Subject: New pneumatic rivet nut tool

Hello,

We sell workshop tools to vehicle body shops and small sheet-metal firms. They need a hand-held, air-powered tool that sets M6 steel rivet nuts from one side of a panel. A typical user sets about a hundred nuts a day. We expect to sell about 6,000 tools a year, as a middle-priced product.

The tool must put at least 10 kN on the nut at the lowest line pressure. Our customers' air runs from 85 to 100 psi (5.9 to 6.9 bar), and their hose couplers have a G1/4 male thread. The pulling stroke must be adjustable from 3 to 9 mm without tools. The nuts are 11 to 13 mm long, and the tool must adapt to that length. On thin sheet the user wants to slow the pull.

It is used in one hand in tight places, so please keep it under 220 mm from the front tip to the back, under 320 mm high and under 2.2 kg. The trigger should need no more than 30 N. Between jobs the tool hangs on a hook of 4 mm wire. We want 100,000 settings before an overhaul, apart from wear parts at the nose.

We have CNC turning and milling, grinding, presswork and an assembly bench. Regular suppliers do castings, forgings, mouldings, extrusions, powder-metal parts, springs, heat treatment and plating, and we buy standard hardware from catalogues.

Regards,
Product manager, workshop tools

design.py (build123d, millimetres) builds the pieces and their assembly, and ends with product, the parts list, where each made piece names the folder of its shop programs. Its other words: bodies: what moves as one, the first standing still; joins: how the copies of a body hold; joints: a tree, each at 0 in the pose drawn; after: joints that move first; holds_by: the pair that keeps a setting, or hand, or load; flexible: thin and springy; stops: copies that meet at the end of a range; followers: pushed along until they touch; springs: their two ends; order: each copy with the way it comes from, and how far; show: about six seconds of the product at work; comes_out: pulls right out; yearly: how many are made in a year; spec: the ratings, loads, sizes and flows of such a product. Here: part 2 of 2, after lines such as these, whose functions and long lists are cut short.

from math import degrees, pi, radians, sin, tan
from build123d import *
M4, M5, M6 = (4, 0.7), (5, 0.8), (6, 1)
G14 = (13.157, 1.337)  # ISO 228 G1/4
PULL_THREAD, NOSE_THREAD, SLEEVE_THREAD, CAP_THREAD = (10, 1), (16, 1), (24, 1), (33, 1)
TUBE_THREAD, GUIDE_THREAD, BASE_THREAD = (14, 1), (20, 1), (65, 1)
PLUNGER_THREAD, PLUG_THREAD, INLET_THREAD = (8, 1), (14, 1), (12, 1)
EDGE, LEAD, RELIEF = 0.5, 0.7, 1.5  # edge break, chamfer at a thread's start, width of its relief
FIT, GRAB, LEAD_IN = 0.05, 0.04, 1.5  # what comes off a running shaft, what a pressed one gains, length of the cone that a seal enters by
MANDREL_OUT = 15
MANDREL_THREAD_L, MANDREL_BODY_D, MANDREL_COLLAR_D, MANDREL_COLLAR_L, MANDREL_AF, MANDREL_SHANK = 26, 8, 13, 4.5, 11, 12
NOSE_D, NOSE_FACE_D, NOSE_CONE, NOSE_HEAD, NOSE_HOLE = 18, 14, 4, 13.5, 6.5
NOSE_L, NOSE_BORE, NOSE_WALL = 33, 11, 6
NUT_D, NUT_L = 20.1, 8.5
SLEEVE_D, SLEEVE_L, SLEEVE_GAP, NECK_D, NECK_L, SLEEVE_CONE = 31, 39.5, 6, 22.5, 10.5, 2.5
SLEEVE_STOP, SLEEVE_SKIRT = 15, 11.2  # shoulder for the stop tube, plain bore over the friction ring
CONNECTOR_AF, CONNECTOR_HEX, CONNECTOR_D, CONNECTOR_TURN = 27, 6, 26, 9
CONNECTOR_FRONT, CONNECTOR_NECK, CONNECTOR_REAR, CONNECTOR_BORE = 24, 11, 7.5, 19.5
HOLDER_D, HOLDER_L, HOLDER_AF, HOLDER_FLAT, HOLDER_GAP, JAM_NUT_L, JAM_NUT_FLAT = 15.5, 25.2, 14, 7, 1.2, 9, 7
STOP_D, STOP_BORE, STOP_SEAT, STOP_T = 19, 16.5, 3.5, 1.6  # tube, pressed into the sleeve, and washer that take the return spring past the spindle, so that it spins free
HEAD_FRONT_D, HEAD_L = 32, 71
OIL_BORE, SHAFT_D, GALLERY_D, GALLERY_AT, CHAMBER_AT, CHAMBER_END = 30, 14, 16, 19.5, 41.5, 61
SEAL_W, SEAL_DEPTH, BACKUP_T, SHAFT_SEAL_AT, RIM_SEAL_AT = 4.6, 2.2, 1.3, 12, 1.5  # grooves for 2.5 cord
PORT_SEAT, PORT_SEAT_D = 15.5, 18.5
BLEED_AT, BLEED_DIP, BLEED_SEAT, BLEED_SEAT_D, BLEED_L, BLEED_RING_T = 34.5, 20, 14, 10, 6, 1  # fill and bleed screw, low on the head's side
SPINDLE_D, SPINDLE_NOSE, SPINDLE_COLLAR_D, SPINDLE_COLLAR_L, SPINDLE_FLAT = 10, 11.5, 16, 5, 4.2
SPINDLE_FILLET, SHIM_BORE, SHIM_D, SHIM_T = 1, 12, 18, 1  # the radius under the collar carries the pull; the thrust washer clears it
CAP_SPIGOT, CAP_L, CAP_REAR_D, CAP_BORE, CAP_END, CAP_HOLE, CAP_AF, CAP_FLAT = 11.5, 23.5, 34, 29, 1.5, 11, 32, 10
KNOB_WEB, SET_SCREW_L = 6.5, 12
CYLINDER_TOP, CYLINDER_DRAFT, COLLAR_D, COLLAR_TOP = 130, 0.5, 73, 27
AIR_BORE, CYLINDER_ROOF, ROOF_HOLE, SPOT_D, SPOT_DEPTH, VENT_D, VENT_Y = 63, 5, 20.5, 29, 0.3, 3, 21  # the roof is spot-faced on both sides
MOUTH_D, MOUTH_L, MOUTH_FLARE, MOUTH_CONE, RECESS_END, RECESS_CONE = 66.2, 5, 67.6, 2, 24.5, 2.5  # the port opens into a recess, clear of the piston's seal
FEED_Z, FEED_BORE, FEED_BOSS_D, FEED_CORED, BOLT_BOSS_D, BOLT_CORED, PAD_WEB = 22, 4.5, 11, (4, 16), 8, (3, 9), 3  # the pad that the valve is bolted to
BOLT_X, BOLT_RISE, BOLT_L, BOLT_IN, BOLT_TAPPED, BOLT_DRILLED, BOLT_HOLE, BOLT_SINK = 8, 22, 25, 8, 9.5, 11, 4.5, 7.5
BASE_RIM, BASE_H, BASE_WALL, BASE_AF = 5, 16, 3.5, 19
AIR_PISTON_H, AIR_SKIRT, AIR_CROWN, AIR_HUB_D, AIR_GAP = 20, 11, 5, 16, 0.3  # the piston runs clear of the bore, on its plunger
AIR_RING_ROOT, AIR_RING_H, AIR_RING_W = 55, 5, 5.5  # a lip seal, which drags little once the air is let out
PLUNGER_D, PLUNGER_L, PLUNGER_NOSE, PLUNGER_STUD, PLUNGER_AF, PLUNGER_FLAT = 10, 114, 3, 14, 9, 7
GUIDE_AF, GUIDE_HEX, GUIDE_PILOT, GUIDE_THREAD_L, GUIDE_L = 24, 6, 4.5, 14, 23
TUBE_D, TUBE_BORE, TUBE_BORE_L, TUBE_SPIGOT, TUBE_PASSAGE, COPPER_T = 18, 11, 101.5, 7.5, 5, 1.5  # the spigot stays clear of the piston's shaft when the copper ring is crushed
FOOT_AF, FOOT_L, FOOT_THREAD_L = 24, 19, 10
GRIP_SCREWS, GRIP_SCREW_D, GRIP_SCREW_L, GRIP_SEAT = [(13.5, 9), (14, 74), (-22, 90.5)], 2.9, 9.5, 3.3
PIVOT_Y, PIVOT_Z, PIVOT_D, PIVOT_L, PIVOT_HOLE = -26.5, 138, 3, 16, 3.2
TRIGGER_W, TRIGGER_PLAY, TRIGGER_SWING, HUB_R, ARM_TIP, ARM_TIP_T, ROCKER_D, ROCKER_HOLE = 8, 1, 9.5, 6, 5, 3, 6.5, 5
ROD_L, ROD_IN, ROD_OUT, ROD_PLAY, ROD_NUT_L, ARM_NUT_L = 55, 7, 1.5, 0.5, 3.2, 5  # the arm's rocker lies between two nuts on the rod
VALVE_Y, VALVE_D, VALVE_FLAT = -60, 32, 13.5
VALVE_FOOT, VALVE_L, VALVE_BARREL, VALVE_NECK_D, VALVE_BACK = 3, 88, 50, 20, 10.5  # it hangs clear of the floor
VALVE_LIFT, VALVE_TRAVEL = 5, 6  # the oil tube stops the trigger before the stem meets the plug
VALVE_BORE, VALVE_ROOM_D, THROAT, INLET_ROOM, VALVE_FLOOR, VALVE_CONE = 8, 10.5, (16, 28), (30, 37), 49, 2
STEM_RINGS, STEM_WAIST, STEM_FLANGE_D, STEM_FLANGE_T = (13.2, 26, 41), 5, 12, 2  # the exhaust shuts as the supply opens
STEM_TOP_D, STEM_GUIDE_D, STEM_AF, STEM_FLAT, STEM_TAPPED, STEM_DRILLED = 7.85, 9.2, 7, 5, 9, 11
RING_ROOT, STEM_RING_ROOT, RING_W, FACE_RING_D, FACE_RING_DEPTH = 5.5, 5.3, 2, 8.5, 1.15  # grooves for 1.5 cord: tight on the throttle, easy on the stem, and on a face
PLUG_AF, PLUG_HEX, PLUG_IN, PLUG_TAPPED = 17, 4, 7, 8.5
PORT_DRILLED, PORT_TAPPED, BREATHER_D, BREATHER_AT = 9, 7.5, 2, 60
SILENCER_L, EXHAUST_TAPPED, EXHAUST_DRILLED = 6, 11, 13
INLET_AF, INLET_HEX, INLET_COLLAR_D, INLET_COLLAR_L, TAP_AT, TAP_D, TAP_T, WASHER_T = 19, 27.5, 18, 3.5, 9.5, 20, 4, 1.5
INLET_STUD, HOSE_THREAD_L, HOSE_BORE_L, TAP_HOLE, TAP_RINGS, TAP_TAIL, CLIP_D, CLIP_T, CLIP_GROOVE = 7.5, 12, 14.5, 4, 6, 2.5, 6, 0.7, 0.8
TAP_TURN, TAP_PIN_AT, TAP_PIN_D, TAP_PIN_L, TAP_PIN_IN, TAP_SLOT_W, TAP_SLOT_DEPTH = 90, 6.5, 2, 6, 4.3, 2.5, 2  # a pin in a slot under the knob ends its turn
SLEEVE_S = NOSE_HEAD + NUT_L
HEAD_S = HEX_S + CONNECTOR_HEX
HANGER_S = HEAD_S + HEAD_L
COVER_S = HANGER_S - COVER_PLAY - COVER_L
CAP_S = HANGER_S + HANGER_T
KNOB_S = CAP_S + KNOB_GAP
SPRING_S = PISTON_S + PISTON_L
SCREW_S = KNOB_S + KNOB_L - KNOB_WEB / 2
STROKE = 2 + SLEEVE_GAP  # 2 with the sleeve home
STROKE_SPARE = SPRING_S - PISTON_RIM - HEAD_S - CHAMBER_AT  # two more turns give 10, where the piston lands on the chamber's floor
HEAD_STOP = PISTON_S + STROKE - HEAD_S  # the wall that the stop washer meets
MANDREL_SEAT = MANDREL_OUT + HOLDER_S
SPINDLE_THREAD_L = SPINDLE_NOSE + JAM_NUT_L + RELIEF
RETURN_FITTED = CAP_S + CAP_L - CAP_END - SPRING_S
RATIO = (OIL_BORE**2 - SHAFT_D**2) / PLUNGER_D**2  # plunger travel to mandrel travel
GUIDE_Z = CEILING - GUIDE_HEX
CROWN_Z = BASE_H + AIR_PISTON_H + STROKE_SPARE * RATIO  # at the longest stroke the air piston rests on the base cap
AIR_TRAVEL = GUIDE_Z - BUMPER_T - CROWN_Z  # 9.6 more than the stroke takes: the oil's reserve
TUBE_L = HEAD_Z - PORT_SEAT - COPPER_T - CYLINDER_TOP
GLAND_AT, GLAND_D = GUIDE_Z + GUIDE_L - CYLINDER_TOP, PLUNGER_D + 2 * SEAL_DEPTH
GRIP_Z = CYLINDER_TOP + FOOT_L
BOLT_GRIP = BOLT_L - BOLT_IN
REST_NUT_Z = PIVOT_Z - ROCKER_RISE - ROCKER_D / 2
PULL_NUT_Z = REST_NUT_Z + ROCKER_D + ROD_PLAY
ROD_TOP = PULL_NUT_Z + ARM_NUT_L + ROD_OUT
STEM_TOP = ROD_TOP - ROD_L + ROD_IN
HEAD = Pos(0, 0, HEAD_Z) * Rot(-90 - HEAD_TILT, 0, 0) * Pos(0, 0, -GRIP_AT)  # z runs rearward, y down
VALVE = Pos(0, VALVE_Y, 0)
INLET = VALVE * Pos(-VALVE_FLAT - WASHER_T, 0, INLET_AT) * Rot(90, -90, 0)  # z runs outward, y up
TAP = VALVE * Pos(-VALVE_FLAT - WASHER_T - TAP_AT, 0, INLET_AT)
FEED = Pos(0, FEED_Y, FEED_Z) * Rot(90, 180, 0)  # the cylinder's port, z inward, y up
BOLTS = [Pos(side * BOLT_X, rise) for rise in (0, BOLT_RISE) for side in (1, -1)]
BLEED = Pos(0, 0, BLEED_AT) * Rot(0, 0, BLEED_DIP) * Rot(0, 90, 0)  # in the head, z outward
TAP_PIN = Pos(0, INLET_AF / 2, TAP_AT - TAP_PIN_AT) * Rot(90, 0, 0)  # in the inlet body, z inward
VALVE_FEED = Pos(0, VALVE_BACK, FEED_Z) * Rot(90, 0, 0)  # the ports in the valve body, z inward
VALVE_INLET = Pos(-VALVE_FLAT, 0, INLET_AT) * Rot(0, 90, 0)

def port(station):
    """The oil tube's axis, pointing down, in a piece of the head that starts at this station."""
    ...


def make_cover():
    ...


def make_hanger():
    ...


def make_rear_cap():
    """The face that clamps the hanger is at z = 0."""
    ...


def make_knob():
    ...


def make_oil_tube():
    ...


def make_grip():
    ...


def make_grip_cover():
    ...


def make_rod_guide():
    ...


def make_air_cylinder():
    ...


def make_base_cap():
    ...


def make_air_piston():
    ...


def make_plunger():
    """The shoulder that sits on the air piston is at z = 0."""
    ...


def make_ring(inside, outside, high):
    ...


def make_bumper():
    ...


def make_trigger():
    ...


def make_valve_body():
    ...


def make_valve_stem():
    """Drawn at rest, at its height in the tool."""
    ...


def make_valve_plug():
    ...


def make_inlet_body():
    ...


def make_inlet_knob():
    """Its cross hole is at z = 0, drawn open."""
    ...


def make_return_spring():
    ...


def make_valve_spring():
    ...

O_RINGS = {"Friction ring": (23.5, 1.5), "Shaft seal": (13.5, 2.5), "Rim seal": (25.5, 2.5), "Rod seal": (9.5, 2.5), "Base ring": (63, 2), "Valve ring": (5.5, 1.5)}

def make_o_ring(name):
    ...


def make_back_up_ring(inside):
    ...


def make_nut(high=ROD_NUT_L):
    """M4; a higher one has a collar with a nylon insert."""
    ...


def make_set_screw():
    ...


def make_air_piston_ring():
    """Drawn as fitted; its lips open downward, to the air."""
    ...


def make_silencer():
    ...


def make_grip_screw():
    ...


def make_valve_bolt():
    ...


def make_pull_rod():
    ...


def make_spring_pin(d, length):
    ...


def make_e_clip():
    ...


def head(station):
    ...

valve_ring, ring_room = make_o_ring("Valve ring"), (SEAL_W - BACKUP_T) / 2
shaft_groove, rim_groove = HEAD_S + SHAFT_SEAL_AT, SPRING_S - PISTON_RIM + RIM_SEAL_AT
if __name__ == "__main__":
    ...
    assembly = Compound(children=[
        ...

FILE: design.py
        head(shaft_groove) * make_back_up_ring(SHAFT_D),  # Shaft back-up ring
        head(shaft_groove + SEAL_W - ring_room) * make_o_ring("Shaft seal"),  # Shaft seal
        head(rim_groove + ring_room) * make_o_ring("Rim seal"),  # Rim seal
        head(rim_groove + SEAL_W - BACKUP_T) * make_back_up_ring(OIL_BORE - 2 * SEAL_DEPTH),  # Rim back-up ring
        head(SPRING_S) * make_return_spring(),  # Return spring

        head(COVER_S) * make_cover(),  # Cover
        head(HANGER_S) * make_hanger(),  # Hanger
        head(CAP_S) * make_rear_cap(),  # Rear cap
        head(KNOB_S) * make_knob(),  # Knob
        head(SCREW_S) * Pos(0, SPINDLE_FLAT + SET_SCREW_L) * Rot(-90, 0, 0) * make_set_screw(),  # Knob screw
        Pos(0, 0, CYLINDER_TOP + TUBE_L) * make_ring(14.2, 18, COPPER_T),  # Copper ring
        Pos(0, 0, CYLINDER_TOP) * make_oil_tube(),  # Oil tube
        Pos(0, 0, GRIP_Z) * make_grip(),  # Grip
        Pos(0, 0, GRIP_Z) * make_grip_cover(),  # Grip cover
        *[Pos(-GRIP_SEAT, y, GRIP_Z + z) * Rot(0, -90, 0) * make_grip_screw() for y, z in GRIP_SCREWS],  # Grip screw
        Pos(0, 0, CYLINDER_TOP + GLAND_AT + SEAL_W - ring_room) * make_o_ring("Rod seal"),  # Rod seal
        Pos(0, 0, CYLINDER_TOP + GLAND_AT) * make_back_up_ring(PLUNGER_D),  # Rod back-up ring
        Pos(0, 0, GUIDE_Z) * make_rod_guide(),  # Rod guide
        make_air_cylinder(),  # Air cylinder
        Pos(0, 0, CROWN_Z - AIR_PISTON_H) * make_air_piston(),  # Air piston
        Pos(0, 0, CROWN_Z - (AIR_SKIRT - AIR_RING_W) / 2) * make_air_piston_ring(),  # Air piston ring
        Pos(0, 0, CROWN_Z) * make_plunger(),  # Plunger
        Pos(0, 0, CROWN_Z) * make_bumper(),  # Bumper
        make_base_cap(),  # Base cap

        Pos(0, 0, BASE_RIM + (MOUTH_CONE + MOUTH_L) / 2) * make_o_ring("Base ring"),  # Base ring
        Pos(0, PIVOT_Y, PIVOT_Z) * Rot(TRIGGER_SWING, 0, 0) * Plane.YZ.location * make_trigger(),  # Trigger
        Pos(0, PIVOT_Y, PIVOT_Z) * Rot(0, 90, 0) * make_spring_pin(PIVOT_D, PIVOT_L),  # Pivot pin
        VALVE * Pos(0, 0, ROD_TOP) * make_pull_rod(),  # Pull rod
        VALVE * Pos(0, 0, PULL_NUT_Z) * make_nut(ARM_NUT_L),  # Arm nut
        VALVE * Pos(0, 0, REST_NUT_Z) * Rot(180, 0, 0) * make_nut(ARM_NUT_L),  # Arm nut
        VALVE * Pos(0, 0, STEM_TOP) * make_nut(),  # Rod nut
        *[VALVE * VALVE_FEED * place * Pos(0, 0, BOLT_GRIP) * make_valve_bolt() for place in BOLTS],  # Valve bolt
        VALVE * make_valve_body(),  # Valve body
        VALVE * Pos(0, 0, VALVE_FOOT) * make_silencer(),  # Silencer
        VALVE * make_valve_stem(),  # Valve stem
        *[VALVE * Pos(0, 0, z) * valve_ring for z in STEM_RINGS],  # Valve ring
        VALVE * Pos(0, 0, VALVE_FLOOR + STEM_FLANGE_T) * make_valve_spring(),  # Valve spring
        VALVE * Pos(0, 0, VALVE_L) * make_valve_plug(),  # Valve plug
        INLET * Pos(0, 0, -WASHER_T) * make_ring(12.2, 16, WASHER_T),  # Inlet washer
        INLET * make_inlet_body(),  # Inlet body
        INLET * TAP_PIN * Pos(0, 0, TAP_PIN_IN - TAP_PIN_L / 2) * make_spring_pin(TAP_PIN_D, TAP_PIN_L),  # Knob stop pin
        TAP * make_inlet_knob(),  # Inlet knob
        *[TAP * Pos(0, 0, z) * valve_ring for z in (-TAP_RINGS, TAP_RINGS)],  # Valve ring
        VALVE * VALVE_FEED * Pos(0, 0, FACE_RING_DEPTH / 2) * valve_ring,  # Valve ring
        TAP * Pos(0, 0, -INLET_AF / 2 - FIT - CLIP_T) * make_e_clip(),  # Knob clip
    ])


def station(s):
    return list(head(s).position)


def made(material, finish, *threads):
    """threads: (male, thread, z from, z to) on the piece's axis, with a place after them for one that lies elsewhere."""
    listed = [{"male": male, "d": d, "pitch": pitch, "from": list(((at or [Pos()])[0] * Pos(0, 0, z0)).position), "to": list(((at or [Pos()])[0] * Pos(0, 0, z1)).position)}
              for male, (d, pitch), z0, z1, *at in threads]
    return {"material": material, "finish": finish, **({"threads": listed} if listed else {})}


def put(copies, way=None, travel=40):
    return {"put": [name if name[0] == "@" or name[-1].isdigit() else name + "-1" for name in copies.split(", ")], **({"from": way, "travel": travel} if way else {})}


ALLOY, CARBON, FREE_STEEL, BRASS, DIE_CAST = "alloy steel 42CrMo4", "steel C45", "free-cutting steel 11SMnPb30", "brass C360", "aluminium A380"
RATED_PULL, RATED_BAR = 11900, 6.2
AIR_BAR, OIL_BAR = 6.9, 275  # the top of the working pressures
REAR, UNDER, BLEED_WAY = list(Plane(HEAD).z_dir), list(Plane(HEAD).y_dir), list(Plane(HEAD * BLEED).z_dir)
FRONT, UP, DOWN = [-v for v in REAR], [0, 0, 1], [0, 0, -1]
MADE = {
    "Mandrel": made(ALLOY, "blackened steel", (True, M6, 0, MANDREL_THREAD_L), (True, PULL_THREAD, MANDREL_SEAT + RELIEF, MANDREL_SEAT + MANDREL_SHANK)),
    "Nosepiece": made(ALLOY, "blackened steel", (True, NOSE_THREAD, NOSE_HEAD + RELIEF, NOSE_L)),
    "Nose lock nut": made(FREE_STEEL, "nickel", (False, NOSE_THREAD, 0, NUT_L)),
    "Stroke sleeve": made(CARBON, "nickel", (False, NOSE_THREAD, 0, SLEEVE_STOP - STOP_SEAT), (False, SLEEVE_THREAD, SLEEVE_STOP + RELIEF, SLEEVE_L - SLEEVE_SKIRT)),
    "Connector": made(CARBON, "nickel", (True, SLEEVE_THREAD, -CONNECTOR_FRONT, -CONNECTOR_NECK - RELIEF), (True, SLEEVE_THREAD, CONNECTOR_HEX + RELIEF, CONNECTOR_HEX + CONNECTOR_REAR)),
    "Holder": made(ALLOY, "blackened steel", (False, PULL_THREAD, 0, HOLDER_L)),
    "Holder lock nut": made(ALLOY, "blackened steel", (False, PULL_THREAD, 0, JAM_NUT_L)),
    "Stop tube": made(FREE_STEEL, "blackened steel"),
    "Spindle": made(ALLOY, "blackened steel", (True, PULL_THREAD, 0, SPINDLE_THREAD_L)),
    "Oil piston": made(ALLOY, "steel"),
    "Head": made(ALLOY, "nickel", (False, SLEEVE_THREAD, 0, HEAD_STOP - RELIEF), (False, CAP_THREAD, CHAMBER_END + RELIEF, HEAD_L), (False, TUBE_THREAD, GALLERY_D / 2, PORT_SEAT, port(HEAD_S)),
                 (False, M5, GALLERY_D / 2, BLEED_SEAT, BLEED)),
    "Return spring": made("spring steel", "steel"),
    "Cover": made("PA6", "#d0101a plastic"),
    "Hanger": made("steel DC01", "nickel"),
    "Rear cap": made(FREE_STEEL, "nickel", (True, CAP_THREAD, -CAP_SPIGOT, -RELIEF)),
    "Knob": made("aluminium 6063-T6", "aluminium"),
    "Oil tube": made(CARBON, "nickel", (True, TUBE_THREAD, TUBE_L + RELIEF, TUBE_L + TUBE_SPIGOT), (False, GUIDE_THREAD, 0, FOOT_THREAD_L - RELIEF)),
    "Grip": made("PA6-GF30", "black plastic"),
    "Grip cover": made("PA6-GF30", "black plastic"),
    "Rod guide": made("phosphor bronze", "bronze", (True, GUIDE_THREAD, GUIDE_HEX + GUIDE_PILOT + RELIEF, GUIDE_HEX + GUIDE_THREAD_L)),
    "Air cylinder": made(DIE_CAST, "#1c1d22 paint", (False, BASE_THREAD, BASE_RIM + MOUTH_L, BASE_H), *[(False, M4, 0, BOLT_TAPPED, FEED * place) for place in BOLTS]),
    "Air piston": made(DIE_CAST, "aluminium", (False, PLUNGER_THREAD, 0, AIR_PISTON_H)),
    "Plunger": made(CARBON, "chrome", (True, PLUNGER_THREAD, -PLUNGER_STUD, -RELIEF)),
    "Bumper": made("rubber NBR", "black rubber"),
    "Base cap": made(DIE_CAST, "aluminium", (True, BASE_THREAD, BASE_RIM + MOUTH_L, BASE_H)),
    "Trigger": made("sintered steel", "blackened steel"),
    "Valve body": made("aluminium 6061-T6", "aluminium", (False, PLUG_THREAD, VALVE_L - PLUG_TAPPED, VALVE_L), (False, INLET_THREAD, 0, PORT_TAPPED, VALVE_INLET), (False, G14, VALVE_FOOT, EXHAUST_TAPPED)),
    "Valve stem": made(BRASS, "brass", (False, M4, STEM_TOP - STEM_TAPPED, STEM_TOP)),
    "Valve spring": made("stainless steel 304", "stainless steel"),
    "Valve plug": made(BRASS, "brass", (True, PLUG_THREAD, -PLUG_IN, -RELIEF)),
    "Inlet body": made(BRASS, "brass", (True, INLET_THREAD, -INLET_STUD, -RELIEF), (False, G14, INLET_HEX + INLET_COLLAR_L - HOSE_THREAD_L, INLET_HEX + INLET_COLLAR_L)),
    "Inlet knob": made(BRASS, "brass"),
}
THREADLOCKED = [("Plunger-1", "Air piston-1"), ("Oil tube-1", "Head-1"), ("Rod guide-1", "Oil tube-1"), ("Knob screw-1", "Knob-1"), ("Inlet body-1", "Valve body-1"),
                ("Valve plug-1", "Valve body-1"), ("Silencer-1", "Valve body-1"), ("Rear cap-1", "Head-1"), ("Holder-1", "Spindle-1"), ("Holder lock nut-1", "Spindle-1"),
                *[(f"Valve bolt-{k + 1}", "Air cylinder-1") for k in range(len(BOLTS))]]  # with anaerobic adhesive

product = {
    "name": "Pneumatic rivet nut tool",
    "yearly": 6000,
    "pieces": {
        **{name: {"folder": name.lower().replace(" ", "_"), **entry} for name, entry in MADE.items()},
        **{name: {"bought": f"ORING {inside}x{cord}", "material": "rubber NBR"} for name, (inside, cord) in O_RINGS.items()},
        **{f"{name} back-up ring": {"bought": f"split PTFE back-up ring {d:g} x {d + 2 * SEAL_DEPTH:g} x {BACKUP_T}", "material": "PTFE", "finish": "white plastic", "flexible": True}
           for name, d in (("Shaft", SHAFT_D), ("Rim", OIL_BORE - 2 * SEAL_DEPTH), ("Rod", PLUNGER_D))},
        "Air piston ring": {"bought": "pneumatic piston lip seal 55 x 63 x 5, nitrile u-cup, 12 bar, low friction", "material": "rubber NBR", "finish": "black rubber", "grams": 3},
        "Silencer": {"bought": "flush pneumatic silencer G1/4 x 6, slotted, porous sintered bronze", "material": "sintered bronze", "finish": "bronze", "grams": 3.5,
                     "threads": [{"male": True, "d": G14[0], "pitch": G14[1], "from": [0, 0, 0], "to": [0, 0, SILENCER_L]}]},
        "Bleed ring": {"bought": "flat sealing ring DIN 7603 5 x 9 x 1, copper, for M5", "material": "copper, annealed", "finish": "copper", "grams": 0.38},
        "Copper ring": {"bought": "flat sealing ring DIN 7603 14 x 18 x 1.5, copper, for M14", "material": "copper, annealed", "finish": "copper", "grams": 1.28},
        "Inlet washer": {"bought": "flat sealing ring DIN 7603 12 x 16 x 1.5, aluminium, for M12", "material": "aluminium, soft", "finish": "aluminium", "grams": 0.34},
        "Thrust washer": {"bought": f"shim ring {SHIM_BORE} x {SHIM_D} x {SHIM_T}, steel, DIN 988", "material": "steel strip, cold rolled", "finish": "steel", "grams": 1.11},
        "Stop washer": {"bought": "washer ISO 7092 10.5 x 18 x 1.6, hardened, 300 HV", "material": "hardened steel", "finish": "steel", "grams": 2.1},
        "Pivot pin": {"bought": "slotted spring pin ISO 8752 3 x 16, heavy duty, 6.32 kN", "material": "spring steel", "finish": "oiled spring steel", "grams": 0.53, "flexible": True},
        "Knob stop pin": {"bought": "slotted spring pin ISO 8752 2 x 6, heavy duty, 2.82 kN", "material": "spring steel", "finish": "oiled spring steel", "grams": 0.09, "flexible": True},
        "Bleed screw": {"bought": f"ISO7380 M5x{BLEED_L}"},
        "Grip screw": {"bought": f"TAPPING {GRIP_SCREW_D}x{GRIP_SCREW_L}"},
        "Valve bolt": {"bought": f"ISO4762 M4x{BOLT_L}"},
        "Pull rod": {"bought": f"ROD M4x{ROD_L}"},
        "Arm nut": {"bought": "ISO10511 M4"},
        "Knob screw": {"bought": "ISO4026 M4x12"},
        "Rod nut": {"bought": "ISO4032 M4"},
        "Knob clip": {"bought": "DIN6799 6"},
    },
    "bodies": {
        "frame": [],
        "ram": ["Oil piston-1", "Rim seal-1", "Rim back-up ring-1"],
        "spindle": ["Spindle-1", "Thrust washer-1", "Stop washer-1", "Holder-1", "Holder lock nut-1", "Mandrel-1", "Knob-1", "Knob screw-1"],  # the washers lie loose on it
        "sleeve": ["Stroke sleeve-1", "Stop tube-1"],
        "nosepiece": ["Nosepiece-1"],
        "lock nut": ["Nose lock nut-1"],
        "air piston": ["Air piston-1", "Air piston ring-1", "Plunger-1", "Bumper-1"],
        "trigger": ["Trigger-1"],
        "stem": ["Valve stem-1", "Valve ring-1", "Valve ring-2", "Valve ring-3", "Pull rod-1", "Rod nut-1", "Arm nut-1", "Arm nut-2"],
        "tap": ["Inlet knob-1", "Valve ring-4", "Valve ring-5", "Knob clip-1"],
    },
    "joins": [["Pivot pin-1", "Air cylinder-1", "press"], ["Bumper-1", "Plunger-1", "press"], ["Stop tube-1", "Stroke sleeve-1", "press"], ["Knob stop pin-1", "Inlet body-1", "press"],
              ["Knob clip-1", "Inlet knob-1", "snap"], *[[*pair, "glue"] for pair in THREADLOCKED]],
    "joints": [
        {"name": "pull", "type": "slide", "on": "frame", "moves": "ram", "at": station(SPRING_S), "axis": REAR, "range": [-STROKE_SPARE, STROKE], "after": {"stroke": STROKE_SPARE * 360}, "holds_by": "load"},
        {"name": "spin", "type": "hinge", "on": "ram", "moves": "spindle", "at": station(SPRING_S), "axis": REAR},
        # The sleeve is the front stop: it is turned with the trigger held, which takes the return spring off it
        # It works from 6 turns in to 2 out, the nosepiece to 5 out; once off their threads they are just drawn away
        {"name": "stroke", "type": "screw", "on": "frame", "moves": "sleeve", "at": station(SLEEVE_S), "axis": FRONT, "pitch": 1, "range": [-SLEEVE_GAP * 360, (MANDREL_OUT + SLEEVE_S + SLEEVE_L) * 360],
         "after": {"pull": STROKE}, "holds_by": ["Friction ring-1", "Stroke sleeve-1"], "comes_out": True},
        {"name": "projection", "type": "screw", "on": "sleeve", "moves": "nosepiece", "at": station(0), "axis": FRONT, "pitch": 1, "range": [0, 20 * 360],
         "holds_by": ["Nose lock nut-1", "Stroke sleeve-1"], "comes_out": True},
        {"name": "lock", "type": "screw", "on": "nosepiece", "moves": "lock nut", "at": station(NOSE_HEAD), "axis": REAR, "pitch": 1, "range": [0, 5 * 360], "after": {"projection": 5 * 360},
         "holds_by": ["Nose lock nut-1", "Stroke sleeve-1"]},
        {"name": "air", "type": "slide", "on": "frame", "moves": "air piston", "at": [0, 0, CROWN_Z], "axis": UP, "range": [BASE_H + AIR_PISTON_H - CROWN_Z, AIR_TRAVEL], "holds_by": ["Air piston ring-1", "Air cylinder-1"]},
        {"name": "squeeze", "type": "hinge", "on": "frame", "moves": "trigger", "at": [0, PIVOT_Y, PIVOT_Z], "axis": [-1, 0, 0], "range": [0, TRIGGER_SWING], "holds_by": "hand"},
        {"name": "valve", "type": "slide", "on": "frame", "moves": "stem", "at": [0, VALVE_Y, FEED_Z], "axis": UP, "range": [0, VALVE_TRAVEL]},
        {"name": "throttle", "type": "hinge", "on": "frame", "moves": "tap", "at": list(TAP.position), "axis": UP, "range": [0, TAP_TURN], "holds_by": ["Valve ring-5", "Inlet body-1"]},  # throttles, and never shuts tight
    ],
    "stops": [
        {"joint": "pull", "at": -STROKE_SPARE, "between": ["Oil piston-1", "Head-1"]},  # at a stroke of 10; at any less the sleeve stops it first, through the stop tube
        {"joint": "pull", "at": STROKE, "between": ["Stop washer-1", "Head-1"]},
        {"joint": "stroke", "at": -SLEEVE_GAP * 360, "between": ["Stroke sleeve-1", "Connector-1"]},
        {"joint": "air", "at": BASE_H + AIR_PISTON_H - CROWN_Z, "between": ["Air piston-1", "Base cap-1"]},
        {"joint": "air", "at": AIR_TRAVEL, "between": ["Bumper-1", "Rod guide-1"]},
        {"joint": "squeeze", "at": 0, "between": ["Trigger-1", "Arm nut-2"]},
        {"joint": "squeeze", "at": TRIGGER_SWING, "between": ["Trigger-1", "Oil tube-1"]},
        {"joint": "valve", "at": 0, "between": ["Valve stem-1", "Valve body-1"]},
        {"joint": "valve", "at": VALVE_TRAVEL, "between": ["Valve stem-1", "Valve plug-1"]},
        *[{"joint": "throttle", "at": end, "between": ["Inlet knob-1", "Knob stop pin-1"]} for end in (0, TAP_TURN)],
    ],
    "followers": [{"joint": "valve", "between": ["Arm nut-1", "Trigger-1"], "toward": -1}],
    "springs": [
        {"copy": "Return spring-1", "from": ["ram", station(SPRING_S)], "to": ["frame", station(SPRING_S + RETURN_FITTED)]},
        {"copy": "Valve spring-1", "from": ["stem", [0, VALVE_Y, VALVE_FLOOR + STEM_FLANGE_T]], "to": ["frame", [0, VALVE_Y, VALVE_L - PLUG_IN]]},
    ],

    "order": [
        put("Head"), put("Shaft back-up ring", FRONT), put("Shaft seal", FRONT),
        {"group": "ram", "steps": [put("Oil piston"), put("Rim back-up ring", REAR, 10), put("Rim seal", REAR, 10)]}, put("@ram", REAR, 80),
        put("Thrust washer", REAR), put("Spindle", REAR, 100), put("Return spring", REAR, 60), put("Hanger", REAR, 50), put("Rear cap", REAR, 50),
        put("Knob", REAR), put("Knob screw", UNDER, 25), put("Cover", FRONT, 100),
        {"group": "handle", "steps": [put("Oil tube"), put("Copper ring", UP)]}, put("@handle", DOWN),
        put("Stop washer", FRONT), put("Holder lock nut", FRONT), put("Holder", FRONT), put("Mandrel", FRONT),
        {"group": "connector", "steps": [put("Connector"), put("Friction ring", FRONT)]}, put("@connector", FRONT, 100),
        put("Rod seal", DOWN), put("Rod back-up ring", DOWN), put("Air cylinder", DOWN), put("Rod guide", DOWN, 140),
        {"group": "intensifier", "steps": [put("Air piston"), put("Air piston ring", UP, 10), put("Plunger", UP), put("Bumper", UP, 120)]}, put("@intensifier", DOWN, 170),
        {"group": "base", "steps": [put("Base cap"), put("Base ring", UP, 15)]}, put("@base", DOWN),
        # With both pistons home it is filled upright, then bled on its side, hole up and grip sloping down; the oil is no piece
        put("Bleed ring", BLEED_WAY, 20), put("Bleed screw", BLEED_WAY, 20),
        put("Trigger", [0, -1, 0], 80), put("Pivot pin", [1, 0, 0]),
        {"group": "valve", "steps": [
            put("Valve body"), put("Valve ring-6", [0, 1, 0], 10), put("Silencer", DOWN, 15),
            {"group": "stem", "steps": [put("Valve stem"), put("Valve ring-3", DOWN), put("Valve ring-2", DOWN), put("Valve ring-1", DOWN)]}, put("@stem", UP, 80),
            put("Valve spring", UP, 60), put("Valve plug", UP),
            {"group": "inlet", "steps": [
                put("Inlet body"), put("Knob stop pin", UP, 10), {"group": "tap", "steps": [put("Inlet knob"), put("Valve ring-5", DOWN), put("Valve ring-4", DOWN)]}, put("@tap", UP),
                put("Knob clip", [-1, 0, 0]), put("Inlet washer", [1, 0, 0])]},
            put("@inlet", [-1, 0, 0]),
            {"group": "rod", "steps": [put("Pull rod"), put("Arm nut-2", DOWN, 50), put("Rod nut", DOWN, 20)]}, put("@rod", UP, 15)]},
        {"put": ["@valve"], "path": [[0, 0, -15], [0, -40, 0]]}, put("Valve bolt-1, Valve bolt-2, Valve bolt-3, Valve bolt-4", [0, -1, 0]), put("Arm nut-1", UP, 10),
        put("Grip", [1, 0, 0]), put("Grip cover", [-1, 0, 0]), put("Grip screw-1, Grip screw-2, Grip screw-3", [-1, 0, 0], 20),
        {"group": "sleeve", "steps": [put("Stroke sleeve"), put("Stop tube", REAR)]}, put("@sleeve", FRONT, 100),
        {"group": "nose", "steps": [put("Nosepiece"), put("Nose lock nut", REAR)]}, put("@nose", FRONT, 50),
    ],
    "spec": {
        "size": [None, 195, 288], "grams": 1900, "mates": [["Inlet body-1", "G1/4"], ["Mandrel-1", "M6"]],
        "work": [{"drive": "squeeze", "by": "finger", "out": "valve", "travel": VALVE_LIFT},
                 # The air drives the pull through plunger and oil, and the rivet nut closes the load onto the nosepiece
                 {"drive": "pull", "by": "fluid", "out": "pull", "travel": STROKE, "newtons": RATED_PULL, "rated": round(RATED_BAR / 10 * pi / 4 * AIR_BORE**2 * RATIO)}],
        "loads": [{"joint": "pull", "newtons": RATED_PULL}, {"joint": "squeeze", "newtons": 200},
                  {"in": "Air cylinder-1", "bar": AIR_BAR}, {"in": "Oil tube-1", "bar": OIL_BAR}, {"in": "Head-1", "bar": OIL_BAR}],
        "flows": [
            {"of": "air", "bar": AIR_BAR, "in": list((INLET * Pos(0, 0, INLET_HEX)).position), "out": [0, -AIR_BORE / 3, FEED_Z], "open": {"valve": VALVE_LIFT}, "shut": {"valve": 0}, "bore": 3},
            {"of": "air", "bar": AIR_BAR, "in": [0, -AIR_BORE / 3, FEED_Z], "out": [0, VALVE_Y, VALVE_FOOT + SILENCER_L], "open": {"valve": 0}, "shut": {"valve": VALVE_LIFT}, "bore": 3},
            {"of": "oil", "bar": OIL_BAR, "in": [0, 0, CYLINDER_TOP + TUBE_BORE_L], "out": list((head(HEAD_S + CHAMBER_AT + 1) * Pos(0, -OIL_BORE / 3)).position), "bore": 1}],
    },
    "show": [
        {"move": {"spin": 720}, "seconds": 1.5},
        {"move": {"squeeze": TRIGGER_SWING}, "seconds": 0.5},
        {"move": {"air": STROKE * RATIO, "pull": STROKE}, "seconds": 1.2},
        {"move": {"squeeze": 0}, "seconds": 0.4},
        {"move": {"air": 0, "pull": 0}, "seconds": 1},
        {"move": {"spin": 0}, "seconds": 1.5},
    ],
}
